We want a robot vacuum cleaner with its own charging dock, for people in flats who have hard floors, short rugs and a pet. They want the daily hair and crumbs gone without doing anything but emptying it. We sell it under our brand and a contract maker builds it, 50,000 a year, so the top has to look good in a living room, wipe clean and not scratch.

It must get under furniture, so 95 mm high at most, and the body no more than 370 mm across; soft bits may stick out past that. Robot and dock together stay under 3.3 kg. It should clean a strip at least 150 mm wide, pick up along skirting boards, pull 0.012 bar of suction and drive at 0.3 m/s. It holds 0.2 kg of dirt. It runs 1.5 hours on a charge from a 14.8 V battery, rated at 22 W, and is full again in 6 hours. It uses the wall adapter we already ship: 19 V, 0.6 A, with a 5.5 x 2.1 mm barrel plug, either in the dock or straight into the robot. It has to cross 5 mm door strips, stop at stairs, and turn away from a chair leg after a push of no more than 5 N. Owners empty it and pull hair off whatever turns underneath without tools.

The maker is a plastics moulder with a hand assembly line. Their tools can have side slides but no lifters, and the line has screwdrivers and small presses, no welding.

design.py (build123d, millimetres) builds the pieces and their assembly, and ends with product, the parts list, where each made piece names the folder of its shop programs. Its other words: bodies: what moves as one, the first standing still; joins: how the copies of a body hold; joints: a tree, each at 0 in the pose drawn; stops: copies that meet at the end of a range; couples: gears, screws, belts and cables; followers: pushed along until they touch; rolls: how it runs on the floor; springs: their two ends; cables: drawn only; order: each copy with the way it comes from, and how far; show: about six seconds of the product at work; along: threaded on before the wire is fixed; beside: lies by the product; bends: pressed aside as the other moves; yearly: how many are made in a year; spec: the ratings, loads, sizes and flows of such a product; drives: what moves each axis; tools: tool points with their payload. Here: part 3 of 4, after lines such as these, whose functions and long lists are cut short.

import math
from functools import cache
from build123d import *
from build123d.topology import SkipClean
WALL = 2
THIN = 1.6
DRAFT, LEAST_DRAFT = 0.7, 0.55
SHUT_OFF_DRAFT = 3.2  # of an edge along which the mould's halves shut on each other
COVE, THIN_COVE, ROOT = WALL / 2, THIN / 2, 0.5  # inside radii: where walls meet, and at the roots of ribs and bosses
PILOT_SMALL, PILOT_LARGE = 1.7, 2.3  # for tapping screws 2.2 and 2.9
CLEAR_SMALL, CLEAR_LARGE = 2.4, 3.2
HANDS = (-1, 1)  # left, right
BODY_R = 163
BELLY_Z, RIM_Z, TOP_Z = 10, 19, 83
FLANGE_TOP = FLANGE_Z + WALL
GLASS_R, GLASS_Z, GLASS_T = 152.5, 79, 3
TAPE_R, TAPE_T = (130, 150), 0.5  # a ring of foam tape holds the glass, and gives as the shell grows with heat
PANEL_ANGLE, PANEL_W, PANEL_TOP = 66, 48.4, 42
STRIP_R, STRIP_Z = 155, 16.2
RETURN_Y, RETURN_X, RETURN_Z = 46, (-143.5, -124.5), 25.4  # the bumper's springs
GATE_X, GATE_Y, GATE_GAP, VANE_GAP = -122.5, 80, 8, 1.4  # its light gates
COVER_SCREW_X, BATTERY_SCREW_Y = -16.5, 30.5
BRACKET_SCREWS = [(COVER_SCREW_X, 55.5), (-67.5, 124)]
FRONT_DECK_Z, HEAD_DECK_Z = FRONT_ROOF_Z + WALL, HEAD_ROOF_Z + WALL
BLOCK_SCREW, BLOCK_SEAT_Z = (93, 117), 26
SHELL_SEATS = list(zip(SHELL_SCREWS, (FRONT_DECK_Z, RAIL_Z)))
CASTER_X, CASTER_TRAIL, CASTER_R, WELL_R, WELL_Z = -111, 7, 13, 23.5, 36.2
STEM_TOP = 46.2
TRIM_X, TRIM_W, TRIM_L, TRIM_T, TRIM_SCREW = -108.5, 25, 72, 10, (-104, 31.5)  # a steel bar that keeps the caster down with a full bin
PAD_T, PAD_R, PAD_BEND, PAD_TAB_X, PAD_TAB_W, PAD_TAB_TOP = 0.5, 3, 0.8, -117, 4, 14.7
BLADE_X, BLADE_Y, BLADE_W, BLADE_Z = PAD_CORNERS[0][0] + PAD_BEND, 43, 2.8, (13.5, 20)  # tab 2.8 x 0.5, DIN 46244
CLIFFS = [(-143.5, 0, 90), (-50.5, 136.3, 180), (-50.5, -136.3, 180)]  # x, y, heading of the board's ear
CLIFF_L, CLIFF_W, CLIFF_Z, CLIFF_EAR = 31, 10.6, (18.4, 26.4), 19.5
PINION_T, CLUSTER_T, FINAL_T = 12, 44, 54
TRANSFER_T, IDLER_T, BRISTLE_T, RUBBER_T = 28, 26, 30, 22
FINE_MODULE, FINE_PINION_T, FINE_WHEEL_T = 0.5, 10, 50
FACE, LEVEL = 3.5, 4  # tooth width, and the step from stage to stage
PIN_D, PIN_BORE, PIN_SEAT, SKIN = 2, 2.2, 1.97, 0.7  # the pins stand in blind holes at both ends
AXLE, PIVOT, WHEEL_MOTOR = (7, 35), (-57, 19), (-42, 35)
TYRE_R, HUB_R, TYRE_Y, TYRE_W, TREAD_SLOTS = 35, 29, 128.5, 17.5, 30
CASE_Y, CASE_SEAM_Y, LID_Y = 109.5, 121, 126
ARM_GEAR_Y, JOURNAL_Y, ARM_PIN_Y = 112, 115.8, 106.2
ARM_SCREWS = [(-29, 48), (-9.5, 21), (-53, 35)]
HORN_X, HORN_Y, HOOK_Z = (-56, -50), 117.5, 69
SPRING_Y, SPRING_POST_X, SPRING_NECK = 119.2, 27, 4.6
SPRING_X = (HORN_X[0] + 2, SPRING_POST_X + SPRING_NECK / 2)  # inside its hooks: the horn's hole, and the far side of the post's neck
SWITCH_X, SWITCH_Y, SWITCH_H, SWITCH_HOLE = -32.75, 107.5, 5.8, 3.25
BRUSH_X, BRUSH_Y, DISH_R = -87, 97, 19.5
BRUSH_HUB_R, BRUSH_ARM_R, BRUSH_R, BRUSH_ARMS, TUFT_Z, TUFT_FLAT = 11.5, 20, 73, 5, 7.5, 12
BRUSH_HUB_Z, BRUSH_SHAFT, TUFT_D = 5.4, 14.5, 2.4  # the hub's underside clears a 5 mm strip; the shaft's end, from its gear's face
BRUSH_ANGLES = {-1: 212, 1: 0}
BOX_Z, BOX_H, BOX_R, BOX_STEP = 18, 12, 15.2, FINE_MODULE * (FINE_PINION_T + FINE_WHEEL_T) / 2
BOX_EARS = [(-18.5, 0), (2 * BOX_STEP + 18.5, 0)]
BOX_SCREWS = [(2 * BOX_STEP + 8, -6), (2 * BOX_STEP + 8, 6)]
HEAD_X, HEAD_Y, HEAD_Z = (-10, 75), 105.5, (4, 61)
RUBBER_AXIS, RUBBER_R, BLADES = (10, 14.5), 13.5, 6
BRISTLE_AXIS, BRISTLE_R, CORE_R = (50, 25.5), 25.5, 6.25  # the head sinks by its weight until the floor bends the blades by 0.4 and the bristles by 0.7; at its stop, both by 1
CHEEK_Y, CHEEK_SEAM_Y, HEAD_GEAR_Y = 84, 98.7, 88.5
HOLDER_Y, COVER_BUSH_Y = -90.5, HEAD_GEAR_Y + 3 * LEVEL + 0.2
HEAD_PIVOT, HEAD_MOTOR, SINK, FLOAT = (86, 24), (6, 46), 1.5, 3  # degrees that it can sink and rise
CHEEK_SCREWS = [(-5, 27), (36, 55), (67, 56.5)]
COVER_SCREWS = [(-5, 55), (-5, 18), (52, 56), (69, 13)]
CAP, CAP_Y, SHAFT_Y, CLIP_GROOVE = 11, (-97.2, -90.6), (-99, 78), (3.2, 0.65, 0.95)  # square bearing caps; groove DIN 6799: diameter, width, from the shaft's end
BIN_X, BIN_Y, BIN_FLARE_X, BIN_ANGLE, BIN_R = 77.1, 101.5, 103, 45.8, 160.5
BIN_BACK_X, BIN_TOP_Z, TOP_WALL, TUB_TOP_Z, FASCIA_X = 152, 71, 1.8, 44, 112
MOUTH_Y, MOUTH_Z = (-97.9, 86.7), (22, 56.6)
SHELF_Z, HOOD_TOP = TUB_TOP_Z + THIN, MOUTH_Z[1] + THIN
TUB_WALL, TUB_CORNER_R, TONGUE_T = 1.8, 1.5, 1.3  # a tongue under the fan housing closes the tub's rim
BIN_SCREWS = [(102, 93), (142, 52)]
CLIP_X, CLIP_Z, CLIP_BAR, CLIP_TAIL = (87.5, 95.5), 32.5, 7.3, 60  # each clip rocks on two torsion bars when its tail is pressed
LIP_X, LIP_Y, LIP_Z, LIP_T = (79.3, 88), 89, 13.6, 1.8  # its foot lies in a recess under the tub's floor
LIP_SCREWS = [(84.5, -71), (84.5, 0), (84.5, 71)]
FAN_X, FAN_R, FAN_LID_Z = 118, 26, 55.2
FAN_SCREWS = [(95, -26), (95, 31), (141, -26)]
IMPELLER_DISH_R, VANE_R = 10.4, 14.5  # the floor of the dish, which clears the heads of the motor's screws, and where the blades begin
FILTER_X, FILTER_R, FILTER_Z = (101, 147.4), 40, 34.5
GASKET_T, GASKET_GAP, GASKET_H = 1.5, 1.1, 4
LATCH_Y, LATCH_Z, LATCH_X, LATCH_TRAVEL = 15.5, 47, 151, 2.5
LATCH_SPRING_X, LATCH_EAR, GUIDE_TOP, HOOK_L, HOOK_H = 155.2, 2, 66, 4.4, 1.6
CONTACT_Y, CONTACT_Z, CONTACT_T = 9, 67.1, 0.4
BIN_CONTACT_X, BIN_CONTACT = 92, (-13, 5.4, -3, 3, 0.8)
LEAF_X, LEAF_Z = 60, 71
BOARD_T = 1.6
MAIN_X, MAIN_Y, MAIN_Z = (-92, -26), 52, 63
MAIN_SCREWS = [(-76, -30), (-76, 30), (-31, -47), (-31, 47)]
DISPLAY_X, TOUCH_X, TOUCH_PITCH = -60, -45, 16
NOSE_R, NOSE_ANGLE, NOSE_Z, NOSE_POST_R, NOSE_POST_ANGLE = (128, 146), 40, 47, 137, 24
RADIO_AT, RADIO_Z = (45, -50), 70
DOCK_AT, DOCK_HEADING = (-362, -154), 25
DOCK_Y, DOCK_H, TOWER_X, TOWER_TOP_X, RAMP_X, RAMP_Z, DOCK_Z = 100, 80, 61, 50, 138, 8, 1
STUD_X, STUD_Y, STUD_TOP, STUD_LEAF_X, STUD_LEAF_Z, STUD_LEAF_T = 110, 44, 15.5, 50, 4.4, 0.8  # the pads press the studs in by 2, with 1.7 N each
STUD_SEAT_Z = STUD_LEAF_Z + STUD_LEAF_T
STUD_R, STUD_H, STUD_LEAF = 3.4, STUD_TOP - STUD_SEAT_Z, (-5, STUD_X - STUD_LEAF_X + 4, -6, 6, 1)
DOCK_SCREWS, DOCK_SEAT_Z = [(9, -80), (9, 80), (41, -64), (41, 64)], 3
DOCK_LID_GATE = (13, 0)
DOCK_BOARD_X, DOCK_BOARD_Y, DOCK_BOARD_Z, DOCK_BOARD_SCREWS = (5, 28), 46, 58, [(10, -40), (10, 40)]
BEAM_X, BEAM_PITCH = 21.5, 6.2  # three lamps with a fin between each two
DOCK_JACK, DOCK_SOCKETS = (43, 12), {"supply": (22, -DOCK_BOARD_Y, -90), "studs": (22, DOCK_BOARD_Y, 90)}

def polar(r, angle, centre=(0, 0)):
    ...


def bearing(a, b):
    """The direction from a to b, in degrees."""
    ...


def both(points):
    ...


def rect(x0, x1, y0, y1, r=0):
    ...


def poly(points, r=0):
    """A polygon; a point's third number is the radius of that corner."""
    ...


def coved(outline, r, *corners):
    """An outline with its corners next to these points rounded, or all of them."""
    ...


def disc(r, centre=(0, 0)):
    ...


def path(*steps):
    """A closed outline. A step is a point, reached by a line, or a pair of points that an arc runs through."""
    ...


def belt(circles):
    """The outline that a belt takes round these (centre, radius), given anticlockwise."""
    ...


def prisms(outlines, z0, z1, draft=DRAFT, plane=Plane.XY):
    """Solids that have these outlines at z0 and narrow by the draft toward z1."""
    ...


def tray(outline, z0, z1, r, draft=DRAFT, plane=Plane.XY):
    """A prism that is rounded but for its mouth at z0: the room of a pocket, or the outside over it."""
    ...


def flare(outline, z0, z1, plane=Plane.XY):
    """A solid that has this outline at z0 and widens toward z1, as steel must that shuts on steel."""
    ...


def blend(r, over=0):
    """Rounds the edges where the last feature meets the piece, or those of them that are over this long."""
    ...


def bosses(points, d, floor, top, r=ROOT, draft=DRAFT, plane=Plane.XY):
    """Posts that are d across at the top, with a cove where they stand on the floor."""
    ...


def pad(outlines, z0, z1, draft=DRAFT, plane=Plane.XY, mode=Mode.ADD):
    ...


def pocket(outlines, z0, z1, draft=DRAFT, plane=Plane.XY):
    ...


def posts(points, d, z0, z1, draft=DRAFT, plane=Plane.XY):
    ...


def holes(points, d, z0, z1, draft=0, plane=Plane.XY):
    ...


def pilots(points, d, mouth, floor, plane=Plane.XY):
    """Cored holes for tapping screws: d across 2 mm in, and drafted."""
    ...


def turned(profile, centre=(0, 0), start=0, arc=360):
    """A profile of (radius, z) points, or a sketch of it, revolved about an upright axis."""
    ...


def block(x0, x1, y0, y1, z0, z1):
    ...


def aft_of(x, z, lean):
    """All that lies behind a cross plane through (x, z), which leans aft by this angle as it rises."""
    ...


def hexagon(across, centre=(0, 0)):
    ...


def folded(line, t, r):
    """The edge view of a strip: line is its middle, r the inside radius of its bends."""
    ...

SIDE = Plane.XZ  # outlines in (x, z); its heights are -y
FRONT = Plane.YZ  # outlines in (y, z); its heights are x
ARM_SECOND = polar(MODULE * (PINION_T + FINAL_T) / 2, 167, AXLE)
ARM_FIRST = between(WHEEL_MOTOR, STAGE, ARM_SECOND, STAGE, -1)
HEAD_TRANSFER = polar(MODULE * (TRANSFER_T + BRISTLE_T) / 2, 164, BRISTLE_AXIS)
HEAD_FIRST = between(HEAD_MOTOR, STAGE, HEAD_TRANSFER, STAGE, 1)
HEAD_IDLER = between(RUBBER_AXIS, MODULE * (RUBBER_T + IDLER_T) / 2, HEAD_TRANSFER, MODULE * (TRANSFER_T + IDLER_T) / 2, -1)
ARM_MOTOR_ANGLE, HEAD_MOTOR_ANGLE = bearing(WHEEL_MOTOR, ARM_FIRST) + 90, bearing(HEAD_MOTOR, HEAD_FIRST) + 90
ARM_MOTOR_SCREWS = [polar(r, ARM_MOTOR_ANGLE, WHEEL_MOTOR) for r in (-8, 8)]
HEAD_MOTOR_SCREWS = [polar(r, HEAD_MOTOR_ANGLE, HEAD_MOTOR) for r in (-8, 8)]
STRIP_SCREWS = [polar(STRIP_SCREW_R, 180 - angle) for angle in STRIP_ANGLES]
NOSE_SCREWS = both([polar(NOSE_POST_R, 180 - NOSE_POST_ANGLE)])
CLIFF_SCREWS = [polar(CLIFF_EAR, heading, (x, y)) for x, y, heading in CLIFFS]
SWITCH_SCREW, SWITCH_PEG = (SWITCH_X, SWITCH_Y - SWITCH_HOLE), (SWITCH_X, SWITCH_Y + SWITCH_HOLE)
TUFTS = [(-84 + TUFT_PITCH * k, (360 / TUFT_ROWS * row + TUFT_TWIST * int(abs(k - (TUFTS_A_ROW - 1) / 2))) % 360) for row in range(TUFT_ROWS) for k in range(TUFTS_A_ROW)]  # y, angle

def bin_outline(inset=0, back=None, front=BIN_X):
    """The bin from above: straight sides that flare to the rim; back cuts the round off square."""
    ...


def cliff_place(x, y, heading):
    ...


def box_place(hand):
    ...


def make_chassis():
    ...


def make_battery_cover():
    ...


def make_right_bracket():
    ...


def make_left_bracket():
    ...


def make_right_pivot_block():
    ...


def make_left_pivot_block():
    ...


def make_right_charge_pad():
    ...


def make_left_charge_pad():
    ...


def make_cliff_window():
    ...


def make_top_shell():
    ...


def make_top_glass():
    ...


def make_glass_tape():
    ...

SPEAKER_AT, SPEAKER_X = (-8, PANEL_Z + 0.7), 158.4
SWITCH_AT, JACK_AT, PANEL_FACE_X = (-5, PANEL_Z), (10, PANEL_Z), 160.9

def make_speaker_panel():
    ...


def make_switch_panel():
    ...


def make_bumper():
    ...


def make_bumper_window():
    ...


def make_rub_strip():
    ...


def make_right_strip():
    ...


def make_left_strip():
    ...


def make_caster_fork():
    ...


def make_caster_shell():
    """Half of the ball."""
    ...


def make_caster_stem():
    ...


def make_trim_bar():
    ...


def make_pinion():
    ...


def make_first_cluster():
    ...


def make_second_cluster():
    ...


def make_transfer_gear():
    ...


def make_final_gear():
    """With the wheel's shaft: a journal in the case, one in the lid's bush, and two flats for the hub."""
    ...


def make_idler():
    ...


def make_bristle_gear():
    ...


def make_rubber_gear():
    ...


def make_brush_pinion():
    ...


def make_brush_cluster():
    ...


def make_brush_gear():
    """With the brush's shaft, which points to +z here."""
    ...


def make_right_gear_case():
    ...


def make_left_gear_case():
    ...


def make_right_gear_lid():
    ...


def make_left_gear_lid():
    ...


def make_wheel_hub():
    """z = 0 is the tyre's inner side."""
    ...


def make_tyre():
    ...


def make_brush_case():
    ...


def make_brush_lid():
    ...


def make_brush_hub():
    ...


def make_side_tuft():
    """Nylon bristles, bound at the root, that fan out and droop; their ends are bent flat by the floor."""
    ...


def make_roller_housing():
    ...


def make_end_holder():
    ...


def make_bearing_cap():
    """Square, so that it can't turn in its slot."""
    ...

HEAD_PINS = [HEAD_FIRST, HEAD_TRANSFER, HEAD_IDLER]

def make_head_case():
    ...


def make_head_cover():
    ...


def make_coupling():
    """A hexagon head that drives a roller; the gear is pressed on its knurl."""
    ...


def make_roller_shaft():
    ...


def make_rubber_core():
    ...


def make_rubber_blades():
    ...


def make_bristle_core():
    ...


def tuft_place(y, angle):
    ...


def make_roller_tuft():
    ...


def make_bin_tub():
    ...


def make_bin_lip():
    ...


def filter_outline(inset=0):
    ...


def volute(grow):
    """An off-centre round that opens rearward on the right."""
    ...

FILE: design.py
@cache
def make_fan_housing():
    throat = poly([(70, TUB_TOP_Z - 1), (86, TUB_TOP_Z - 1), (82, MOUTH_Z[1], THIN_COVE), (70, MOUTH_Z[1])])
    hood = poly([(70, TUB_TOP_Z), (88, TUB_TOP_Z), (88, SHELF_Z), (86.9, SHELF_Z, THIN_COVE), (83.2, HOOD_TOP, THIN_COVE + THIN), (70, HOOD_TOP)])
    with BuildPart() as housing:
        pad(bin_outline(), TUB_TOP_Z, SHELF_Z, 0)
        wing = [(BIN_X + 0.5, BIN_Y - 1), (BIN_X + 2, 104), (BIN_X + 2, 110), (100, 110), (105, 115.4), (111, 115.4)]  # it slides on the chassis
        pad(poly(wing[::-1] + [(x, -y) for x, y in wing]), TUB_TOP_Z, SHELF_Z, 0)
        add(prisms(coved(volute(1.5), COVE, (FAN_X + FAN_R, 16)), SHELF_Z - 0.5, FAN_LID_Z)[0] - prisms(volute(0), FAN_LID_Z, SHELF_Z - 1)[0])
        blend(ROOT)
        pad(rect(LATCH_X - 2, LATCH_X + 6, -LATCH_Y - LATCH_EAR - 2, LATCH_Y + LATCH_EAR + 2), SHELF_Z - 0.5, GUIDE_TOP, LEAST_DRAFT)  # the latch's guide, with a groove for each of its ears
        add(prisms(rect(FAN_X + FAN_R, LATCH_X - 1, -9, LATCH_Y + 1), SHELF_Z - 0.5, FAN_LID_Z)[0] - prisms(volute(0.7), FAN_LID_Z, SHELF_Z - 1)[0])
        bosses(FAN_SCREWS, 4.6, SHELF_Z, FAN_LID_Z)
        add(prisms(hood, -100, 100, 0, SIDE)[0] & prisms(rect(70, 100, MOUTH_Y[0] - 1.3, MOUTH_Y[1] + 1.3), TUB_TOP_Z, 60)[0] & aft_of(BIN_X, SHELF_Z, SHUT_OFF_DRAFT) - block(60, BIN_X, -110, 110, 0, 70))
        # under the shelf: a tongue in the tub's rim, and the ring that takes the filter
        pad(coved(bin_outline(TUB_WALL + 0.15, BIN_BACK_X), TUB_CORNER_R), TUB_TOP_Z, TUB_TOP_Z - GASKET_H, 2)
        rooms = [bin_outline(TUB_WALL + 0.15 + TONGUE_T, BIN_BACK_X) - filter_outline(-GASKET_GAP - 1.4), filter_outline(-GASKET_GAP)]
        add([tray(room, TUB_TOP_Z - GASKET_H, TUB_TOP_Z, ROOT) for room in rooms], mode=Mode.SUBTRACT)
        add(block(70, 90, MOUTH_Y[0] - 0.3, MOUTH_Y[1] + 0.3, 30, TUB_TOP_Z), mode=Mode.SUBTRACT)
        add(prisms(throat, -100, 100, 0, SIDE)[0] & prisms(rect(60, 100, *MOUTH_Y), TUB_TOP_Z - 1, 60)[0], mode=Mode.SUBTRACT)
        pocket([rect(LATCH_X - 0.25, x, -LATCH_Y - y - 0.3, LATCH_Y + y + 0.3) for x, y in ((165, 0), (LATCH_X + THIN + 0.45, LATCH_EAR))], GUIDE_TOP, SHELF_Z, LEAST_DRAFT)
        pocket(rect(LATCH_X - 0.95, LATCH_X, -3, 3), GUIDE_TOP, LATCH_SHELF_Z - LATCH_TRAVEL - 2, LEAST_DRAFT)  # room for the mark of the latch's gate
        posts([(LATCH_SPRING_X, 0)], 3, SHELF_Z - 0.5, SHELF_Z + 2.5, 0)
        pocket(rect(LATCH_SPRING_X + 2.3, 165, -LATCH_Y - 0.6, LATCH_Y + 0.6), TUB_TOP_Z, SHELF_Z, 0)  # the latch's skirt runs in this
        pocket([rect(BIN_BACK_X, 165, hand * 20.5, hand * 47.5) for hand in HANDS], TUB_TOP_Z, SHELF_Z, 0)  # down to the vents
        pad([rect(134, 144, y - 0.6, y + 0.6) for y in (-24, 0, 24)] + [rect(114, 124, y - 0.6, y + 0.6) for y in (-19, 19)], TUB_TOP_Z + 0.5, TUB_TOP_Z - 2, 0)  # keep the filter off the inlet
        holes([(FAN_X, 0)], 24, TUB_TOP_Z, SHELF_Z)
        pilots(FAN_SCREWS, PILOT_SMALL, FAN_LID_Z, SHELF_Z + 1)
        holes(both(BIN_SCREWS), CLEAR_SMALL, TUB_TOP_Z, SHELF_Z)
        for hand in HANDS:  # clips that hold the tub
            y = lambda out: hand * (BIN_Y + out)
            pocket([rect(CLIP_X[0] - CLIP_BAR, CLIP_X[1] + CLIP_BAR, y(a), y(b)) for a, b in ((-0.65, 1.25), (3.2, 4.2))], TUB_TOP_Z, SHELF_Z, 0)
            pad(rect(*CLIP_X, y(1.45), y(3.2)), SHELF_Z, CLIP_TAIL, LEAST_DRAFT)
            barb = [(y(out), CLIP_Z - down) for out, down in ((1.08, 0.05), (0.1, 0.05), (0.1, 0.8), (1.4, 3.2), (2.5, 3.2))]
            clip = poly([(y(1.25), TUB_TOP_Z), *barb, (y(2.8), TUB_TOP_Z)])
            add(prisms(clip, 80, 110, 0, FRONT)[0] & prisms(rect(*CLIP_X, y(-2), y(5)), TUB_TOP_Z, CLIP_Z - 4, SHUT_OFF_DRAFT)[0])
    return housing.part


FAN_MOTOR_SCREWS = [(FAN_X, -8.5), (FAN_X, 8.5)]


@cache
def make_fan_lid():
    with BuildPart() as lid:
        pad([volute(1.4), *[belt([(point, 3.2), ((FAN_X, 0), 8)]) for point in FAN_SCREWS]], FAN_LID_Z, FAN_LID_Z + THIN, 0)
        pocket(rect(LATCH_X - 2.2, 165, -30, 30), FAN_LID_Z, FAN_LID_Z + THIN, 0)
        holes([(FAN_X, 0)], 6.1, FAN_LID_Z, FAN_LID_Z + THIN)
        holes(FAN_MOTOR_SCREWS, 2.2, FAN_LID_Z, FAN_LID_Z + THIN)
        holes(FAN_SCREWS, CLEAR_SMALL, FAN_LID_Z, FAN_LID_Z + THIN)
    return lid.part


@cache
def make_impeller():
    """Nine backward-curved blades under a dished disc."""
    vane = path(polar(VANE_R, 6), (polar(19.5, 22), polar(FAN_R - 0.3, 38)), polar(FAN_R - 0.3, 42), (polar(19.2, 26.5), polar(VANE_R, 13)))
    r = IMPELLER_DISH_R
    with BuildPart() as impeller:
        add(turned([(PIN_SEAT / 2, 2.8), (2.5, 2.8), (2.7, 5.4, 0.6), (r + 0.4, 5.4, 2.4), (r + 2.4, 7, 1.2), (FAN_R + 2, 7), (FAN_R + 2, 8.2), (r + 2, 8.2, 2.4), (r, 6.7, 1.2), (PIN_SEAT / 2, 6.7)], start=20))
        pad([Rot(0, 0, 40 * k) * vane for k in range(9)], 7.3, 0)
        blend(0.6)
        pad(disc(FAN_R), 0, 9, 0, mode=Mode.INTERSECT)
    return impeller.part


@cache
def make_filter_frame():
    with BuildPart() as frame:
        pad(filter_outline(), TUB_TOP_Z, FILTER_Z)
        pocket(filter_outline(1.6), TUB_TOP_Z, FILTER_Z + 1.5)
        with BuildSketch(Plane.XY.offset(FILTER_Z)):
            add(filter_outline(4.5))
            add([rect(90, 160, y - 1.5, y + 1.5) for y in (-15, 15)] + [rect(129.5, 132.5, -50, 50)], mode=Mode.SUBTRACT)
        extrude(amount=1.5, mode=Mode.SUBTRACT)
        pad(rect(FILTER_X[0] + 2.2, FILTER_X[0] + 3.8, -8, 8), FILTER_Z + 1, FILTER_Z - 6)  # a tab to pull it by
    return frame.part


def make_filter_gasket():
    with BuildPart() as gasket:
        pad(coved(filter_outline(-GASKET_T), GASKET_T, *both([(FILTER_X[1], FILTER_R)])), 0, GASKET_H, 0)
        pocket(filter_outline(), 0, GASKET_H, 0)
    return gasket.part


def make_filter_mesh():
    with BuildPart() as mesh:
        pad(filter_outline(1.9), 0, 0.5, 0)
    return mesh.part


def make_pleated_filter():
    with BuildPart() as pleats:
        pad(filter_outline(1.8), 0, 5.5, 0)
        grooves = [solid for k in range(13) for solid in prisms(poly([(106 + 3 * k, 0), (108.4 + 3 * k, 0), (107.2 + 3 * k, 4.6)]), -50, 50, 0, SIDE)]
        add([groove & prisms(filter_outline(3.2), -1, 6, 0)[0] for groove in grooves], mode=Mode.SUBTRACT)
    return pleats.part


def top_openings(more=0):
    """In the bin's top: for the hood, and to the fascia."""
    hood, duct = rect(70, BIN_X + 3, MOUTH_Y[0] - 1.25 - more, MOUTH_Y[1] + 1.25 + more), rect(146, 170, -55.7 - more, 55.7 + more)
    return [flare(hood, HOOD_TOP + 0.1 + more, SHELF_Z), flare(duct, BIN_TOP_Z - TOP_WALL + more, SHELF_Z)]


@cache
def make_bin_top():
    wall, roof = TOP_WALL, BIN_TOP_Z - TOP_WALL
    with BuildPart() as top:
        pad(bin_outline(), SHELF_Z, BIN_TOP_Z)
        add(tray(bin_outline(wall), SHELF_Z, roof, wall / 2), mode=Mode.SUBTRACT)
        pad(rect(BIN_X + 0.4, 100, -18, 18, wall), roof + 0.5, CONTACT_Z - wall, 0)
        blend(ROOT)
        add(tray(rect(70, 98.4, -16, 16), BIN_TOP_Z, CONTACT_Z, ROOT), mode=Mode.SUBTRACT)  # recess for the contacts
        add(top_openings(), mode=Mode.SUBTRACT)
        bosses(both(BIN_SCREWS[:1]), 4.2, roof, SHELF_Z)
        bosses(both(BIN_SCREWS[1:]), 4.2, roof, SHELF_Z + THIN)
        bosses(both([(BIN_CONTACT_X, CONTACT_Y)]), 4.4, CONTACT_Z - wall, 60)
        pilots(both(BIN_SCREWS), PILOT_SMALL, SHELF_Z, SHELF_Z + 17)
        pilots(both([(BIN_CONTACT_X, CONTACT_Y)]), PILOT_SMALL, CONTACT_Z, 60)
        holes(both([(BIN_CONTACT_X + 4.4, CONTACT_Y)]), 2.4, CONTACT_Z, 60)  # the fan's leads
        pocket(rect(LATCH_X - 0.1, LATCH_X + HOOK_L + 0.5, -12.3, 12.3), roof, BIN_TOP_Z, 0)
    return top.part


@cache
def make_fascia():
    edge, inner = polar(BODY_R, BIN_ANGLE)[1] - 0.4, BODY_R - 2.3
    profile = [(inner, 14), (BODY_R - 1.2, 14), (BODY_R - 0.4, 19.4), (BODY_R - 0.8, 19.7), (BODY_R - 0.3, 20.1), (BODY_R + 0.2, 31.6), (BODY_R - 0.2, 32), (BODY_R + 0.1, 32.4), (BODY_R - 0.4, 72), (inner, 72)]
    with BuildPart() as fascia:
        add(turned(profile, start=-50, arc=100) & prisms(rect(-edge, edge, 14.2, BIN_TOP_Z + 0.1), FASCIA_X, 170, LEAST_DRAFT, FRONT)[0])
        pocket([rect(-LATCH_Y - 0.1, LATCH_Y + 0.1, LATCH_Z, 80, 1), rect(-36, 36, 0, RIM_Z + 2, 1)], 164, 150, DRAFT, FRONT)
        pocket([rect(hand * 1, hand * y, z - 0.9, z + 0.9, 0.8) for z, y in ((25, 27), (28.6, 30), (34.4, 30), (38, 27)) for hand in HANDS], 164, 155, DRAFT, FRONT)  # vents
        for x, y in both(BIN_SCREWS[1:]):  # tabs under the bin's rear screws
            add(prisms(rect(y - 4, y + 4, SHELF_Z - 0.04, SHELF_Z + THIN + 0.13), 155, x - 3.5, LEAST_DRAFT, FRONT)[0] & prisms(disc(inner + 0.5), 0, 90, 0)[0])
        holes(both(BIN_SCREWS[1:]), CLEAR_SMALL, SHELF_Z, SHELF_Z + WALL)
    return fascia.part


LATCH_SHELF_Z = 57


@cache
def make_latch():
    x, face, y, roof = LATCH_X + 0.1, BODY_R - 3.2, LATCH_Y - 0.1, BIN_TOP_Z - TOP_WALL
    with BuildPart() as latch:
        pad(rect(x, face, -y, y), LATCH_SHELF_Z, roof, LEAST_DRAFT)
        pocket(rect(x + HOOK_L, 170, -y + 1.4, y - 1.4), roof, LATCH_SHELF_Z + THIN, LEAST_DRAFT)  # the finger's pocket
        pad(rect(face - 1.6, BODY_R - 1.2, -y + 0.5, y - 0.5, 0.6), LATCH_SHELF_Z, LATCH_SHELF_Z + 2, 0)  # and its ledge
        pad(rect(face - 1.5, face, -y, y), LATCH_SHELF_Z, SHELF_Z - 1, LEAST_DRAFT)  # its skirt starts inside the fan housing's slot
        for z in (SHELF_Z + LATCH_TRAVEL, GUIDE_TOP - 0.5):  # its ears, whose foot is its stop
            pad(rect(x, x + THIN, -y - LATCH_EAR, y + LATCH_EAR), LATCH_SHELF_Z, z, LEAST_DRAFT)
        pad(poly([(x + 0.15, roof), (x + HOOK_L, roof), (x + HOOK_L - 0.05, BIN_TOP_Z + HOOK_H), (x + HOOK_L - 0.35, BIN_TOP_Z + HOOK_H), (x + 0.2, BIN_TOP_Z + 0.2)]), -12, 12, 0, SIDE)  # the hook, with a lead-in of 20 degrees
    return latch.part


def make_bin_contact():
    with BuildPart() as strip:
        pad(rect(*BIN_CONTACT), 0, 0.4, 0)
        holes([(0, 0)], CLEAR_SMALL, 0, 0.4)
    return strip.part


LEAF_LINE = [(-5, CONTACT_T / 2), (14, CONTACT_T / 2), (23, CONTACT_Z + 0.4 - LEAF_Z), (26, CONTACT_Z + 2.4 - LEAF_Z)]
LEAF_W, LEAF_R = 5, 1


def make_contact_leaf():
    with BuildPart() as leaf:
        pad(folded(LEAF_LINE, CONTACT_T, LEAF_R), -LEAF_W / 2, LEAF_W / 2, 0, SIDE)
        holes([(0, 0)], CLEAR_SMALL, 0, CONTACT_T)
    return leaf.part


# ---------------------------------------------------------------- dock


def tower(inset=0):
    with BuildPart() as body:
        for z, back, front, y in ((DOCK_Z, 0, TOWER_X + 1, DOCK_Y), (DOCK_H - inset, 1.5, TOWER_TOP_X, DOCK_Y - 4)):
            with BuildSketch(Plane.XY.offset(z)):
                b, f, w = back + inset, front - inset, y - inset
                add(belt([((b + 3 - inset, -w + 3 - inset), 3 - inset), ((f - 9 + inset, -w + 9 - inset), 9 - inset), ((f - 9 + inset, w - 9 + inset), 9 - inset), ((b + 3 - inset, w - 3 + inset), 3 - inset)]))
        loft(ruled=True)
        fillet(body.edges().group_by(Axis.Z)[-1], 2.5 - inset)
    return body.part


def ramp(inset=0):
    """The plate in front of the tower, bevelled at its edge, with a trough for the caster."""
    circles = [((48, -DOCK_Y + 11.2), 11), ((76, -DOCK_Y + 44), 43), ((RAMP_X - 18, -58), 18), ((RAMP_X - 18, 58), 18), ((76, DOCK_Y - 44), 43), ((48, DOCK_Y - 11.2), 11)]
    with BuildPart() as plate:
        for z, back in ((DOCK_Z, 0), (4.4 - inset, 0.2), (RAMP_Z - inset, 7 - inset * 0.7)):
            with BuildSketch(Plane.XY.offset(z)):
                add(belt([(centre, r - back - inset) for centre, r in circles]))
        loft(ruled=True)
        pad(poly([(0, 0), (RAMP_X + 1, 0), (RAMP_X + 1, 3.4 - inset), (RAMP_X - 12, RAMP_Z + 0.2 - inset), (0, RAMP_Z + 0.2 - inset)]), -120, 120, 0, SIDE, Mode.INTERSECT)
        pocket(belt([((98, 0), 19 + inset), ((165, 0), 34 + inset)]), RAMP_Z + 0.01 - inset, 3 - inset * 1.3, 55)
    return plate.part


DOCK_SLOPE = (TOWER_X + 1 - TOWER_TOP_X) / (DOCK_H - DOCK_Z)
DOCK_FACE = Plane((TOWER_X + 1, 0, DOCK_Z), x_dir=(0, 1, 0), z_dir=(1, 0, DOCK_SLOPE))  # the tower's front


def dock_window_outline(grow=0):
    return belt([((-72, 53), 9 + grow), ((72, 53), 9 + grow), ((81, 72), 3 + grow), ((-81, 72), 3 + grow)])


def dock_lid_outline(grow=0):
    x0, x1, y = 7, TOWER_TOP_X - 6, 88
    return belt([(corner, 1 + grow) for corner in ((x0, -y), (x1 - 5, -y), (x1, 7 - y), (x1, y - 7), (x1 - 5, y), (x0, y))])


@cache
def make_dock_shell():
    with BuildPart() as shell:
        add(tower())
        add(ramp())
        foot = TOWER_X + 1 - (RAMP_Z - DOCK_Z) * DOCK_SLOPE
        pad(path((foot - 1, RAMP_Z - 1), (foot + 3, RAMP_Z - 1), (foot + 3, RAMP_Z), ((foot + 0.65, RAMP_Z + 0.9), (foot - 3.2 * DOCK_SLOPE, RAMP_Z + 3.2)), (foot - 1, RAMP_Z + 3.2)), -DOCK_Y + 10, DOCK_Y - 10, 0, SIDE)  # a cove at the tower's foot
        add(tower(WALL), mode=Mode.SUBTRACT)
        add(ramp(WALL), mode=Mode.SUBTRACT)
        pocket(dock_lid_outline(0.15), DOCK_H, DOCK_H - 1, 0)
        holes([DOCK_LID_GATE], 4, DOCK_H - WALL, DOCK_H - 1)  # room for the mark of the lid's gate
        pocket(dock_window_outline(0.4), 0.2, -1.05, 11, DOCK_FACE)
        pocket(dock_window_outline(-2), -1, -3, 11, DOCK_FACE)
        pocket(poly([(DOCK_JACK[0] + dx, z) for dx, z in ((-8.3, 0), (8.3, 0), (8, 22.2), (-8, 22.2))]), 90, 110, 0, SIDE)
        behind = prisms(rect(-20, 20, 0, 90), 0.1 - WALL, -50, 0, DOCK_FACE)[0]  # fins up to the window: the side beams overlap by 5 degrees each way, and the middle one is as narrow
        for x, z in ((BEAM_X - 1.5, DOCK_BOARD_Z + BOARD_T + 0.3), (DOCK_BOARD_X[1] + 0.6, DOCK_BOARD_Z - 7)):
            add([fin & behind for fin in prisms([rect(x, 70, y - 0.9, y + 0.9) for y in (-BEAM_PITCH / 2, BEAM_PITCH / 2)], DOCK_H - 1.5, z, LEAST_DRAFT)])
        pocket([belt([((STUD_X - 8, y), 4.5), ((STUD_X, y), 5.5)]) for y in (-STUD_Y, STUD_Y)], RAMP_Z, RAMP_Z - 0.6, 30)
        holes(both([(STUD_X, STUD_Y)]), 8, 4, RAMP_Z + 1)
        posts(both([(STUD_X - 8, STUD_Y)]), 2.4, RAMP_Z - 1, STUD_SEAT_Z - 0.2, 0)  # the studs' leaves press up against these
        # screw columns
        posts(DOCK_BOARD_SCREWS, 4.2, DOCK_H - 1.5, DOCK_BOARD_Z + BOARD_T)
        posts(DOCK_SCREWS, 4.2, DOCK_H - 1.5, DOCK_SEAT_Z + THIN, LEAST_DRAFT)
        pilots(DOCK_SCREWS, PILOT_SMALL, DOCK_Z, DOCK_SEAT_Z + 19)
        pilots(DOCK_BOARD_SCREWS, PILOT_SMALL, DOCK_BOARD_Z, DOCK_BOARD_Z + 15)
    return shell.part


@cache
def make_dock_lid():
    with BuildPart() as lid:
        pad(dock_lid_outline(), DOCK_H - 1, DOCK_H + 0.2, 0)
    return lid.part


@cache
def make_dock_window():
    with BuildPart() as window:
        pad(dock_window_outline(), -1, 0.2, 0)
    return window.part


JACK_FACE_Y = -DOCK_Y + 0.6


@cache
def make_dock_base():
    top = DOCK_Z + THIN
    with BuildPart() as base:
        pad(rect(WALL + 0.4, TOWER_X - 3, -DOCK_Y + 2.6, DOCK_Y - 2.6, 7), DOCK_Z, top, 0)
        pad([rect(50, STUD_X + 8, hand * 32, hand * 62, 4) for hand in HANDS], DOCK_Z, top, 0)
        pocket([rect(STUD_X - 20, STUD_X + 5, hand * (STUD_Y - 7), hand * (STUD_Y + 7), 1) for hand in HANDS], top, DOCK_Z + 0.7, 0)  # the leaves' tips sink into these
        add(prisms(rect(DOCK_JACK[0] - 8, DOCK_JACK[0] + 8, -DOCK_Y, JACK_FACE_Y + 2.28), DOCK_Z, 22, LEAST_DRAFT)[0] & block(0, 99, JACK_FACE_Y, 0, 0, 30))
        posts(both([(STUD_LEAF_X, STUD_Y)]), 7.6, DOCK_Z + 1, STUD_LEAF_Z, 0)
        pocket([Pos(STUD_LEAF_X, hand * STUD_Y) * hexagon(3.94) for hand in HANDS], DOCK_Z, STUD_LEAF_Z - THIN, 0)  # nuts M2, ISO 4032
        holes(both([(STUD_LEAF_X, STUD_Y)]), CLEAR_SMALL, DOCK_Z, STUD_LEAF_Z)
        posts(DOCK_SCREWS, 7.6, DOCK_Z + 1, DOCK_SEAT_Z + THIN, 0)
        holes(DOCK_SCREWS, 4.6, DOCK_Z, DOCK_SEAT_Z)
        holes(DOCK_SCREWS, CLEAR_SMALL, DOCK_Z, DOCK_SEAT_Z + THIN)
        holes([DOCK_JACK], 8.2, 90, 110, 0, SIDE)  # barrel socket M8
    return base.part


def make_stud_leaf():
    with BuildPart() as leaf:
        pad(rect(*STUD_LEAF), 0, STUD_LEAF_T, 0)
        holes([(0, 0)], CLEAR_SMALL, 0, STUD_LEAF_T)
        holes([(STUD_X - STUD_LEAF_X, 0)], 3.6, 0, STUD_LEAF_T)
    return leaf.part


def make_dock_stud():
    with BuildPart() as stud:
        add(turned(path((0, -0.9), (1.75, -0.9), (1.75, 0), (STUD_R, 0), (STUD_R, STUD_H - STUD_R), (polar(STUD_R, 45, (0, STUD_H - STUD_R)), (0, STUD_H)))))
    return stud.part


# ---------------------------------------------------------------- boards


def board(outline, screws):
    with BuildPart() as laminate:
        pad(outline, 0, BOARD_T, 0)
        holes(screws, CLEAR_SMALL, 0, BOARD_T)
    return laminate.part


def make_main_board():
    return board(rect(*MAIN_X, -MAIN_Y, MAIN_Y, 3), MAIN_SCREWS)


def make_nose_board():
    (r0, r1), a = NOSE_R, NOSE_ANGLE
    return board(path(polar(r0, 180 - a), polar(r1, 180 - a), ((-r1, 0), polar(r1, 180 + a)), polar(r0, 180 + a), ((-r0, 0), polar(r0, 180 - a))), NOSE_SCREWS)


def make_cliff_board():
    return board(rect(-CLIFF_L / 2, CLIFF_EAR + 3.2, -CLIFF_W / 2 + 0.2, CLIFF_W / 2 - 0.2, 3), [(CLIFF_EAR, 0)])


def make_dock_board():
    return board(rect(*DOCK_BOARD_X, -DOCK_BOARD_Y, DOCK_BOARD_Y, 2), DOCK_BOARD_SCREWS)


# ---------------------------------------------------------------- bought parts and springs


@cache
def make_screw(d, length, head_d, head_h, pointed=True):
    """Pan head with a cross recess; the origin is under the head."""
    tip = (0.1 * d, 0.8 * d) if pointed else (0.38 * d, 0.12 * d)
    with BuildPart() as screw:
        add(turned([(0, -length), (tip[0], -length), (d / 2, tip[1] - length), (d / 2, 0), (head_d / 2, 0), (head_d / 2, 0.5 * head_h), (0.33 * head_d, head_h), (0, head_h)]))
        arm, slot = 0.26 * head_d, 0.06 * head_d
        pocket([rect(-arm, arm, -slot, slot), rect(-slot, slot, -arm, arm)], head_h, 0.45 * head_h, 0)
    return screw.part


@cache
def make_pin(d, length):
    with BuildPart() as pin:
        Cylinder(d / 2, length, align=(Align.CENTER, Align.CENTER, Align.MIN))
        chamfer(pin.edges().filter_by(GeomType.CIRCLE), d / 10)
    return pin.part


@cache
def make_tube(outer, bore, length):
    """A bush, or the room of a coil spring."""
    with BuildPart() as tube:
        add(turned([(bore / 2, 0), (outer / 2, 0), (outer / 2, length), (bore / 2, length)]))
    return tube.part


@cache
def make_motor(d, length, boss, screws, thread, shaft, encoder=False):
    """A can motor: its front on z = 0, the can below."""
    with BuildPart() as motor:
        add(turned([(shaft / 2 + 0.02, boss[1]), (boss[0] / 2, boss[1]), (boss[0] / 2, 0), (d / 2 - 0.8, 0), (d / 2, -0.8), (d / 2, 2 - length), (d / 2 - 0.5, 2 - length), (d / 2 - 0.5, -length),
                    (0, -length), (0, -3), (shaft / 2 + 0.02, -3)]))
        holes([(-screws / 2, 0), (screws / 2, 0)], thread, 0, -3)
        if length > 20:
            posts([(0, 0)], boss[0], -length, -length - 2.5, 0)
            pad([rect(x - 0.2, x + 0.2, -1.4, 1.4) for x in (-0.33 * d, 0.33 * d)], -length, -length - 3.5, 0)  # terminals
        if encoder:
            posts([(0, 0)], d - 1, -length - 2.5, -length - 3.7, 0)  # board with two Hall sensors
            posts([(0, 0)], 15, -length - 3.7, -length - 7, 0)  # magnet disc
            pad(rect(8.4, 12, -5.5, 5.5), -length - 3.7, -length - 8, 0)  # six-way socket
    return motor.part


@cache
def make_motor_shaft(d, length):
    with BuildPart() as shaft:
        add(turned([(0, -2.9), (d / 2, -2.9), (d / 2, length - 0.2), (d / 2 - 0.2, length), (0, length)]))
    return shaft.part


def make_battery():
    """Four 18650 cells, two by two, with their protection board in a sleeve."""
    with BuildPart() as pack:
        pad(rect(-18.5, 18.5, 0, 37, 9.2), -35, 35, 0, SIDE)
        pad(rect(18, 26.8, 6, 18), 18, 28, 0)  # its JST VH socket, open toward the cover
    return pack.part


def make_switch_case():
    """Subminiature microswitch 13 x 6: its holes lie along x, its lever at +y."""
    with BuildPart() as case:
        pad(rect(-6.4, 6.4, -1.5, 5, 0.4), 0, 5.8, 0)
        pad([rect(x - 0.25, x + 0.25, -5, -1.5) for x in (-5.08, 0, 5.08)], 2.3, 3.5, 0)
        holes([(-3.25, 0), (3.25, 0)], 2, 0, 5.8)
        holes([(-5.4, 5.3)], 1.3, 1.2, 4.6)
    return case.part


def make_switch_lever():
    with BuildPart() as lever:
        posts([(-5.4, 5.3)], 1.2, 1.3, 4.5, 0)
        pad(poly([(-5.4, 5.15), (5.4, 8.1), (5.4, 8.4), (-5.4, 5.45)]), 1.3, 4.5, 0)
    return lever.part


def make_light_gate():
    with BuildPart() as gate:
        pad(rect(-3, 11.5, -GATE_GAP / 2 - 4, GATE_GAP / 2 + 4, 1), 0, 1.6, 0)
        pad([rect(-3, 3, hand * GATE_GAP / 2, hand * (GATE_GAP / 2 + 4)) for hand in HANDS], 1.6, 10, 0)
        holes([(8, 0)], CLEAR_SMALL, 0, 1.6)
    return gate.part


def make_radio():
    with BuildPart() as module:
        pad(rect(-26, 4, -12, 12, 1), 0, 1, 0)
        pad([rect(-24, -8, -6, 6), rect(-20, -10, 7.5, 11.5)], 1, 3.6, 0)
        holes([(0, 0)], CLEAR_SMALL, 0, 1)
    return module.part


def make_display():
    with BuildPart() as display:
        pad(rect(-7, 7, -20, 20), 5, 13, 0)
        pad(rect(-1.3, 1.3, -5, 5), 0, 5, 0)
    return display.part


def make_speaker():
    with BuildPart() as speaker:
        add(turned([(0, -4), (5, -4), (5, -2.4), (10, -1.4), (10, 0), (8.5, 0), (3, -1), (0, -0.6)]))
    return speaker.part


def make_rocker_switch():
    with BuildPart() as switch:
        pad(rect(-7.5, 7.5, -5.25, 5.25), 0, 1.5, 0)
        pad(rect(-6.6, 6.6, -4.2, 4.2), 0, -10, 0)
        pad([poly([(hand * 6.5, -2.05), (hand * 7.1, -2.05), (hand * 6.5, -7)]) for hand in HANDS], -2, 2, 0, SIDE)  # its spring ears
        pad([rect(x - 0.25, x + 0.25, -1.8, 1.8) for x in (-2.5, 2.5)], -10, -15, 0)
        pad(poly([(-5.5, 1.5), (5.5, 1.5), (5.5, 3.8), (0, 2.3), (-5.5, 2.3)]), -3.4, 3.4, 0, SIDE)
    return switch.part


def make_jack():
    with BuildPart() as jack:
        add(turned([(0, -13), (3.25, -13), (3.25, -8), (4, -8), (4, 0), (5, 0), (5, 2), (2.85, 2), (2.85, -7.5), (1, -7.5), (1, 0.5), (0, 0.5)]))
    return jack.part


def make_nut(d, across, height):
    with BuildPart() as nut:
        pad(hexagon(across), 0, height, 0)
        holes([(0, 0)], d, 0, height)
    return nut.part


def make_e_clip():
    with BuildPart() as clip:
        pad(disc(3.5) - disc(CLIP_GROOVE[0] / 2) - rect(0, 4, -1.4, 1.4), 0, 0.6, 0)
    return clip.part


def make_receptacle():
    """A push-on terminal with its crimp barrel; z = 0 is its mouth."""
    grip = BLADE_Z[1] - BLADE_Z[0]
    with BuildPart() as receptacle:
        pad(rect(-1.1, 1.1, -1.9, 1.9, 0.4), 0, grip + 1, 0)
        posts([(0, 0)], 2, grip + 1, grip + 7, 0)
        pocket(rect(0.02 - PAD_T / 2, PAD_T / 2 - 0.02, -BLADE_W / 2, BLADE_W / 2), 0, grip, 0)  # its curled edges spring on the blade
    return receptacle.part


def make_foot():
    with BuildPart() as foot:
        add(turned([(0, -1), (4.2, -1), (5, 0), (0, 0)]))
    return foot.part


# ---------------------------------------------------------------- places

SPRINGS = {  # wire, outside, active coils, free length, fitted length, ends
    "Wheel spring": (0.6, 6.5, 37, 33.4, SPRING_X[1] - SPRING_X[0], "hooks"),  # at the tyre 7.9 N with the arm on its stop, 5 N with the wheel right down
    "Bumper spring": (0.5, 7, 8, 23, RETURN_X[1] - 0.2 - RETURN_X[0], "closed"),
    "Latch spring": (0.4, 4.4, 7, 15, LATCH_SHELF_Z - SHELF_Z, "closed"),
}
UP, DOWN, AFT, AHEAD = (0, 0, 1), (0, 0, -1), (1, 0, 0), (-1, 0, 0)
SIDES = {-1: "left", 1: "right"}
DOCK = Pos(*DOCK_AT) * Rot(0, 0, DOCK_HEADING)
PANEL = {hand: Rot(0, 0, hand * PANEL_ANGLE) for hand in HANDS}


def make_spring(name):
    wire, outer, _, _, fitted, _ = SPRINGS[name]
    return make_tube(outer, outer - 2 * wire, fitted)


def upright(point, z, way=1, angle=0):
    """On an upright axis, with the piece's +z up (1) or down (-1)."""
    return Location(Plane((*point, z), x_dir=(*polar(1, angle), 0), z_dir=(0, 0, way)))


def crosswise(point, y, way, angle=0):
    """On an axis across the robot through point (x, z), with the piece's +z toward way * y."""
    return Location(Plane((point[0], y, point[1]), x_dir=(math.cos(math.radians(angle)), 0, math.sin(math.radians(angle))), z_dir=(0, way, 0)))


def lengthwise(x, y, z):
    return Location(Plane((x, y, z), x_dir=(0, 1, 0), z_dir=AFT))


def meshed(a, a_teeth, a_angle, b, b_teeth):
    """The angle at which a gear on b has a gap for the tooth of the gear on a."""
    way = bearing(a, b)
    return way + 180 + 180 / b_teeth - (a_angle - way) * a_teeth / b_teeth


ARM_ANGLES = [meshed(WHEEL_MOTOR, PINION_T, 0, ARM_FIRST, CLUSTER_T)]
ARM_ANGLES.append(meshed(ARM_FIRST, PINION_T, ARM_ANGLES[0], ARM_SECOND, CLUSTER_T))
ARM_ANGLES.append(meshed(ARM_SECOND, PINION_T, ARM_ANGLES[1], AXLE, FINAL_T))
FIRST_ANGLE = meshed(HEAD_MOTOR, PINION_T, 0, HEAD_FIRST, CLUSTER_T)
TRANSFER_ANGLE = meshed(HEAD_FIRST, PINION_T, FIRST_ANGLE, HEAD_TRANSFER, CLUSTER_T)

IDLER_ANGLE = meshed(HEAD_TRANSFER, TRANSFER_T, TRANSFER_ANGLE, HEAD_IDLER, IDLER_T)
BRISTLE_ANGLE = meshed(HEAD_TRANSFER, TRANSFER_T, TRANSFER_ANGLE, BRISTLE_AXIS, BRISTLE_T)
RUBBER_ANGLE = meshed(HEAD_IDLER, IDLER_T, IDLER_ANGLE, RUBBER_AXIS, RUBBER_T)
RUBBER, BRISTLE = crosswise(RUBBER_AXIS, 0, 1, 15), crosswise(BRISTLE_AXIS, 0, 1, 0)
BOX_AXES = {hand: [(BRUSH_X, hand * (BRUSH_Y - k * BOX_STEP)) for k in range(3)] for hand in HANDS}  # brush, cluster, motor
BOX_ANGLES = {hand: [BRUSH_ANGLES[hand], a := meshed(axes[0], FINE_WHEEL_T, BRUSH_ANGLES[hand], axes[1], FINE_PINION_T), meshed(axes[1], FINE_WHEEL_T, a, axes[2], FINE_PINION_T)] for hand, axes in BOX_AXES.items()}
SWITCHES = [upright((SWITCH_X, hand * SWITCH_Y), FRONT_DECK_Z + (1 - hand) * SWITCH_H / 2, hand, 90 * hand) for hand in HANDS]
FAN_MOTOR = upright((FAN_X, 0), FAN_LID_Z + THIN, -1, 90)
DOCK_SOCKET = DOCK * crosswise(DOCK_JACK, JACK_FACE_Y, -1)

if __name__ == "__main__":
    small, large = make_screw(2.2, 6.5, 4.2, 1.8), make_screw(2.9, 9.5, 5.5, 2.4)
    m2, m2_5 = make_screw(2, 4, 4, 1.6, False), make_screw(2.5, 4, 5, 2.1, False)
    foot, jack, jack_nut, gate, cliff_board = make_foot(), make_jack(), make_nut(8, 11, 2), make_light_gate(), make_cliff_board()
    coupling, shaft, leaf, contact, stud_leaf, stud = make_coupling(), make_roller_shaft(), make_contact_leaf(), make_bin_contact(), make_stud_leaf(), make_dock_stud()
    switch_case, switch_lever, receptacle, e_clip = make_switch_case(), make_switch_lever(), make_receptacle(), make_e_clip()
    assembly = Compound(children=[
        Location() * make_chassis(),  # Chassis-1
        Location() * make_top_shell(),  # Top shell-1
        Pos(0, 0, GLASS_Z) * make_glass_tape(),  # Glass tape-1
        Pos(0, 0, GLASS_Z + TAPE_T) * make_top_glass(),  # Top glass-1
        PANEL[-1] * make_speaker_panel(),  # Speaker panel-1
        PANEL[1] * make_switch_panel(),  # Switch panel-1
        PANEL[-1] * lengthwise(SPEAKER_X, *SPEAKER_AT) * make_speaker(),  # Speaker-1
        PANEL[1] * lengthwise(PANEL_FACE_X, *SWITCH_AT) * make_rocker_switch(),  # Power switch-1
        PANEL[1] * lengthwise(PANEL_FACE_X, *JACK_AT) * jack,  # Barrel socket-1
        PANEL[1] * lengthwise(PANEL_FACE_X - 4, *JACK_AT) * jack_nut,  # Socket nut-1
        Location() * make_battery_cover(),  # Battery cover-1
        Pos(-42, 0, 13.4) * make_battery(),  # Battery-1
        Location() * make_left_charge_pad(),  # Left charge pad-1
        Location() * make_right_charge_pad(),  # Right charge pad-1
        *[upright(p, BLADE_Z[0]) * receptacle for p in both([(BLADE_X, BLADE_Y)])],  # Pad receptacle
        *[cliff_place(*cliff) * Rot(0, 0, turn) * make_cliff_window() for cliff in CLIFFS for turn in (0, 180)],  # Cliff window
        *[Pos(0, 0, CLIFF_Z[1]) * cliff_place(*cliff) * cliff_board for cliff in CLIFFS],  # Cliff board
        *[upright(p, CLIFF_Z[1] + BOARD_T) * small for p in CLIFF_SCREWS],  # Cliff screw
        *[upright(p, z - WALL, -1) * large for point, z in SHELL_SEATS for p in both([point])],  # Shell screw
        *[upright(p, 12.5, -1) * large for p in both([(COVER_SCREW_X, BATTERY_SCREW_Y)])],  # Battery screw
        Pos(0, 0, MAIN_Z) * make_main_board(),  # Main board-1
        Pos(0, 0, NOSE_Z) * make_nose_board(),  # Nose board-1
        Pos(*RADIO_AT, RADIO_Z) * make_radio(),  # Radio module-1
        Pos(DISPLAY_X, 0, MAIN_Z + BOARD_T) * make_display(),  # Display-1
        *[Pos(TOUCH_X, k * TOUCH_PITCH, MAIN_Z + BOARD_T) * make_tube(7, 6.2, GLASS_Z + TAPE_T - MAIN_Z - BOARD_T) for k in (-1, 0, 1)],  # Touch spring
        *[upright(p, MAIN_Z + BOARD_T) * small for p in MAIN_SCREWS],  # Board screw
        *[upright(p, NOSE_Z + BOARD_T) * small for p in NOSE_SCREWS],  # Board screw
        upright(RADIO_AT, RADIO_Z + 1) * small,  # Board screw-7
        *[Pos(LEAF_X, hand * CONTACT_Y, LEAF_Z) * leaf for hand in HANDS],  # Contact leaf
        *[upright(p, LEAF_Z + CONTACT_T) * small for p in both([(LEAF_X, CONTACT_Y)])],  # Leaf screw
        Location() * make_bumper(),  # Bumper-1
        Location() * make_bumper_window(),  # Bumper window-1
        Location() * make_rub_strip(),  # Rub strip-1
        Location() * make_left_strip(),  # Left bumper strip-1
        Location() * make_right_strip(),  # Right bumper strip-1
        *[upright(p, STRIP_Z + 1.6, -1) * small for p in both(STRIP_SCREWS)],  # Strip screw
        *[lengthwise(RETURN_X[0], hand * RETURN_Y, RETURN_Z) * make_spring("Bumper spring") for hand in HANDS],  # Bumper spring
        *[Pos(GATE_X, hand * GATE_Y, FLANGE_TOP + 0.2) * gate for hand in HANDS],  # Light gate
        *[upright(p, FLANGE_TOP + 1.8) * small for p in both([(GATE_X + 8, GATE_Y)])],  # Gate screw
        Pos(CASTER_X, 0, 0) * make_caster_fork(),  # Caster fork-1
        Pos(CASTER_X, 0, STEM_TOP) * make_caster_stem(),  # Caster stem-1
        Pos(TRIM_X, 0, WELL_Z + WALL) * make_trim_bar(),  # Trim bar-1
        *[upright(p, WELL_Z + WALL + TRIM_T) * make_screw(2.2, 16, 4.2, 1.8) for p in both([TRIM_SCREW])],  # Trim screw
        *[crosswise((CASTER_X + CASTER_TRAIL, CASTER_R), 0, hand) * make_caster_shell() for hand in HANDS],  # Caster shell
        crosswise((CASTER_X + CASTER_TRAIL, CASTER_R), -15, 1) * make_pin(3, 30),  # Caster axle-1
        Location() * make_left_bracket(),  # Left wheel bracket-1
        Location() * make_right_bracket(),  # Right wheel bracket-1
        *[upright(p, 12.5, -1) * large for p in both(BRACKET_SCREWS)],  # Bracket screw
        Location() * make_left_gear_case(),  # Left gear case-1
        Location() * make_right_gear_case(),  # Right gear case-1
        Location() * make_left_gear_lid(),  # Left gear lid-1
        Location() * make_right_gear_lid(),  # Right gear lid-1
        *[crosswise(PIVOT, hand * ARM_PIN_Y, hand) * make_pin(3, 22) for hand in HANDS],  # Arm pin
        *[crosswise(WHEEL_MOTOR, hand * CASE_Y, hand, ARM_MOTOR_ANGLE) * make_motor(27.7, 37.8, (10, 2), 16, 2.5, 2.3, True) for hand in HANDS],  # Wheel motor
        *[crosswise(WHEEL_MOTOR, hand * CASE_Y, hand) * make_motor_shaft(2.3, 12) for hand in HANDS],  # Wheel motor shaft
        *[crosswise(p, hand * (CASE_Y + THIN), hand) * m2_5 for p in ARM_MOTOR_SCREWS for hand in HANDS],  # Motor screw
        *[crosswise(WHEEL_MOTOR, hand * (ARM_GEAR_Y - 0.2), hand) * make_pinion() for hand in HANDS],  # Pinion
        *[crosswise(ARM_FIRST, hand * ARM_GEAR_Y, hand, ARM_ANGLES[0]) * make_first_cluster() for hand in HANDS],  # First cluster
        *[crosswise(ARM_SECOND, hand * (ARM_GEAR_Y + LEVEL), hand, ARM_ANGLES[1]) * make_second_cluster() for hand in HANDS],  # Second cluster
        *[crosswise(AXLE, hand * (ARM_GEAR_Y + 2 * LEVEL), hand, ARM_ANGLES[2]) * make_final_gear() for hand in HANDS],  # Final gear
        *[crosswise(p, hand * (CASE_Y + SKIN), hand) * make_pin(PIN_D, 15.8) for p in (ARM_FIRST, ARM_SECOND) for hand in HANDS],  # Wheel gear pin
        *[crosswise(AXLE, hand * (LID_Y - THIN), hand) * make_tube(12, 8, 8) for hand in HANDS],  # Axle bush
        *[crosswise(AXLE, hand * JOURNAL_Y, hand) * make_tube(9, 6, 4) for hand in HANDS],  # Journal bush
        *[crosswise(p, hand * (CASE_SEAM_Y + THIN), hand) * small for p in ARM_SCREWS for hand in HANDS],  # Lid screw
        *[crosswise(AXLE, hand * TYRE_Y, hand, ARM_ANGLES[2]) * make_wheel_hub() for hand in HANDS],  # Wheel hub
        *[crosswise(AXLE, hand * TYRE_Y, hand) * make_tyre() for hand in HANDS],  # Tyre
        *[crosswise(AXLE, hand * (ARM_GEAR_Y + 2 * LEVEL + 21 + WALL), hand) * large for hand in HANDS],  # Wheel screw
        *[lengthwise(SPRING_X[0], hand * SPRING_Y, HOOK_Z) * make_spring("Wheel spring") for hand in HANDS],  # Wheel spring
        *[upright(p, HOOK_Z + 1) * large for p in both([(SPRING_POST_X, SPRING_Y)])],  # Spring screw
        *[place * switch_case for place in SWITCHES],  # Drop switch
        *[place * switch_lever for place in SWITCHES],  # Drop switch lever
        *[upright(p, FRONT_DECK_Z + SWITCH_H) * make_screw(1.8, 10, 3.4, 1.5) for p in both([SWITCH_SCREW])],  # Switch screw
        *[box_place(hand) * make_brush_case() for hand in HANDS],  # Brush case
        *[box_place(hand) * make_brush_lid() for hand in HANDS],  # Brush lid
        *[upright(BOX_AXES[hand][2], BOX_Z + BOX_H, -1) * make_motor(24.4, 30.8, (6.4, 1.5), 17, 3, 2) for hand in HANDS],  # Brush motor
        *[upright(BOX_AXES[hand][2], BOX_Z + BOX_H, -1) * make_motor_shaft(2, 8) for hand in HANDS],  # Brush motor shaft
        *[box_place(hand) * upright((2 * BOX_STEP, y), BOX_H - 1.5, -1) * make_screw(3, 4, 5.6, 2.4, False) for y in (-8.5, 8.5) for hand in HANDS],  # Brush motor screw
        *[upright(BOX_AXES[hand][2], BOX_Z + 9.8, -1, BOX_ANGLES[hand][2]) * make_brush_pinion() for hand in HANDS],  # Brush pinion
        *[upright(BOX_AXES[hand][1], BOX_Z + 9.5, -1, BOX_ANGLES[hand][1]) * make_brush_cluster() for hand in HANDS],  # Brush cluster
        *[upright(BOX_AXES[hand][0], BOX_Z + 5.5, -1, BOX_ANGLES[hand][0]) * make_brush_gear() for hand in HANDS],  # Brush gear
        *[upright(BOX_AXES[hand][1], BOX_Z + SKIN) * make_pin(PIN_D, 11.8) for hand in HANDS],  # Brush gear pin
        *[box_place(hand) * upright(p, 0, -1) * small for p in BOX_SCREWS for hand in HANDS],  # Brush case screw
        *[box_place(hand) * upright(p, BOX_H) * large for p in BOX_EARS for hand in HANDS],  # Gearbox screw
        *[upright(BOX_AXES[hand][0], 0, 1, BRUSH_ANGLES[hand]) * make_brush_hub() for hand in HANDS],  # Brush hub
        *[upright(BOX_AXES[hand][0], 0, 1, BRUSH_ANGLES[hand] + 360 * k / BRUSH_ARMS) * make_side_tuft() for k in range(BRUSH_ARMS) for hand in HANDS],  # Side tuft
        *[upright(BOX_AXES[hand][0], BOX_Z + 5.5 - BRUSH_SHAFT - 1.6, -1) * small for hand in HANDS],  # Brush screw
        Location() * make_roller_housing(),  # Roller housing-1
        Location() * make_head_case(),  # Head gear case-1
        Location() * make_head_cover(),  # Head gear cover-1
        Location() * make_end_holder(),  # End holder-1
        Location() * make_left_pivot_block(),  # Left pivot block-1
        Location() * make_right_pivot_block(),  # Right pivot block-1
        *[upright(p, BLOCK_SEAT_Z - 2, -1) * large for p in both([BLOCK_SCREW])],  # Block screw
        *[crosswise(HEAD_PIVOT, hand * (HEAD_Y - 3.2), hand) * make_pin(3, 12) for hand in HANDS],  # Head pin
        crosswise(HEAD_MOTOR, CHEEK_Y, 1, HEAD_MOTOR_ANGLE) * make_motor(27.7, 37.8, (10, 2), 16, 2.5, 2.3),  # Roller motor-1
        crosswise(HEAD_MOTOR, CHEEK_Y, 1) * make_motor_shaft(2.3, 12),  # Roller motor shaft-1
        *[crosswise(p, CHEEK_Y + 1.4, 1) * m2_5 for p in HEAD_MOTOR_SCREWS],  # Motor screw
        crosswise(HEAD_MOTOR, HEAD_GEAR_Y - 0.2, 1) * make_pinion(),  # Pinion-3
        crosswise(HEAD_FIRST, HEAD_GEAR_Y, 1, FIRST_ANGLE) * make_first_cluster(),  # First cluster-3
        crosswise(HEAD_TRANSFER, HEAD_GEAR_Y + LEVEL, 1, TRANSFER_ANGLE) * make_transfer_gear(),  # Transfer gear-1
        crosswise(HEAD_IDLER, HEAD_GEAR_Y + 2 * LEVEL, 1, IDLER_ANGLE) * make_idler(),  # Idler-1
        crosswise(RUBBER_AXIS, HEAD_GEAR_Y + 2 * LEVEL, 1, RUBBER_ANGLE) * make_rubber_gear(),  # Front roller gear-1
        crosswise(BRISTLE_AXIS, HEAD_GEAR_Y + 2 * LEVEL, 1, BRISTLE_ANGLE) * make_bristle_gear(),  # Rear roller gear-1
        *[crosswise(p, CHEEK_Y + SKIN, 1) * make_pin(PIN_D, 19.8) for p in HEAD_PINS],  # Head gear pin
        *[crosswise(p, CHEEK_Y, 1) * make_tube(8, 5.03, 4) for p in (RUBBER_AXIS, BRISTLE_AXIS)],  # Coupling bush
        *[crosswise(p, CAP_Y[0], 1) * make_tube(8, 4.03, 4) for p in (RUBBER_AXIS, BRISTLE_AXIS)],  # Roller bush
        *[crosswise(p, CAP_Y[0], 1) * make_bearing_cap() for p in (RUBBER_AXIS, BRISTLE_AXIS)],  # Bearing cap
        *[crosswise(p, SHAFT_Y[0] + CLIP_GROOVE[2], 1) * e_clip for p in (RUBBER_AXIS, BRISTLE_AXIS)],  # Roller clip
        *[crosswise(p, COVER_BUSH_Y, 1) * make_tube(8, 4, 3) for p in (RUBBER_AXIS, BRISTLE_AXIS)],  # Cover bush
        *[place * Pos(0, 0, CHEEK_Y - 0.2) * coupling for place in (RUBBER, BRISTLE)],  # Coupling
        *[crosswise(p, CHEEK_Y + WALL, 1) * small for p in CHEEK_SCREWS],  # Cheek screw
        *[crosswise(p, CHEEK_SEAM_Y + THIN, 1) * small for p in COVER_SCREWS],  # Cover screw
        *[place * Pos(0, 0, SHAFT_Y[0]) * shaft for place in (RUBBER, BRISTLE)],  # Roller shaft
        RUBBER * make_rubber_core(),  # Front roller core-1
        RUBBER * make_rubber_blades(),  # Rubber blades-1
        BRISTLE * make_bristle_core(),  # Rear roller core-1
        *[BRISTLE * tuft_place(y, angle) * make_roller_tuft() for y, angle in TUFTS],  # Roller tuft
        Location() * make_bin_tub(),  # Bin tub-1
        Location() * make_bin_lip(),  # Bin lip-1
        *[upright(p, LIP_Z - LIP_T, -1) * small for p in LIP_SCREWS],  # Lip screw
        Location() * make_fan_housing(),  # Fan housing-1
        Location() * make_fan_lid(),  # Fan lid-1
        FAN_MOTOR * make_motor(24.4, 11.5, (6, 1.2), 17, 2, 2),  # Fan motor-1
        FAN_MOTOR * make_motor_shaft(2, 8),  # Fan motor shaft-1
        Pos(FAN_X, 0, SHELF_Z + 0.7) * make_impeller(),  # Impeller-1
        *[upright(p, FAN_LID_Z, -1) * m2 for p in FAN_MOTOR_SCREWS],  # Fan motor screw
        *[upright(p, FAN_LID_Z + THIN) * small for p in FAN_SCREWS],  # Fan screw
        Location() * make_filter_frame(),  # Filter frame-1
        Pos(0, 0, TUB_TOP_Z - ROOT - GASKET_H) * make_filter_gasket(),  # Filter gasket-1
        Pos(0, 0, FILTER_Z + 1.5) * make_filter_mesh(),  # Filter mesh-1
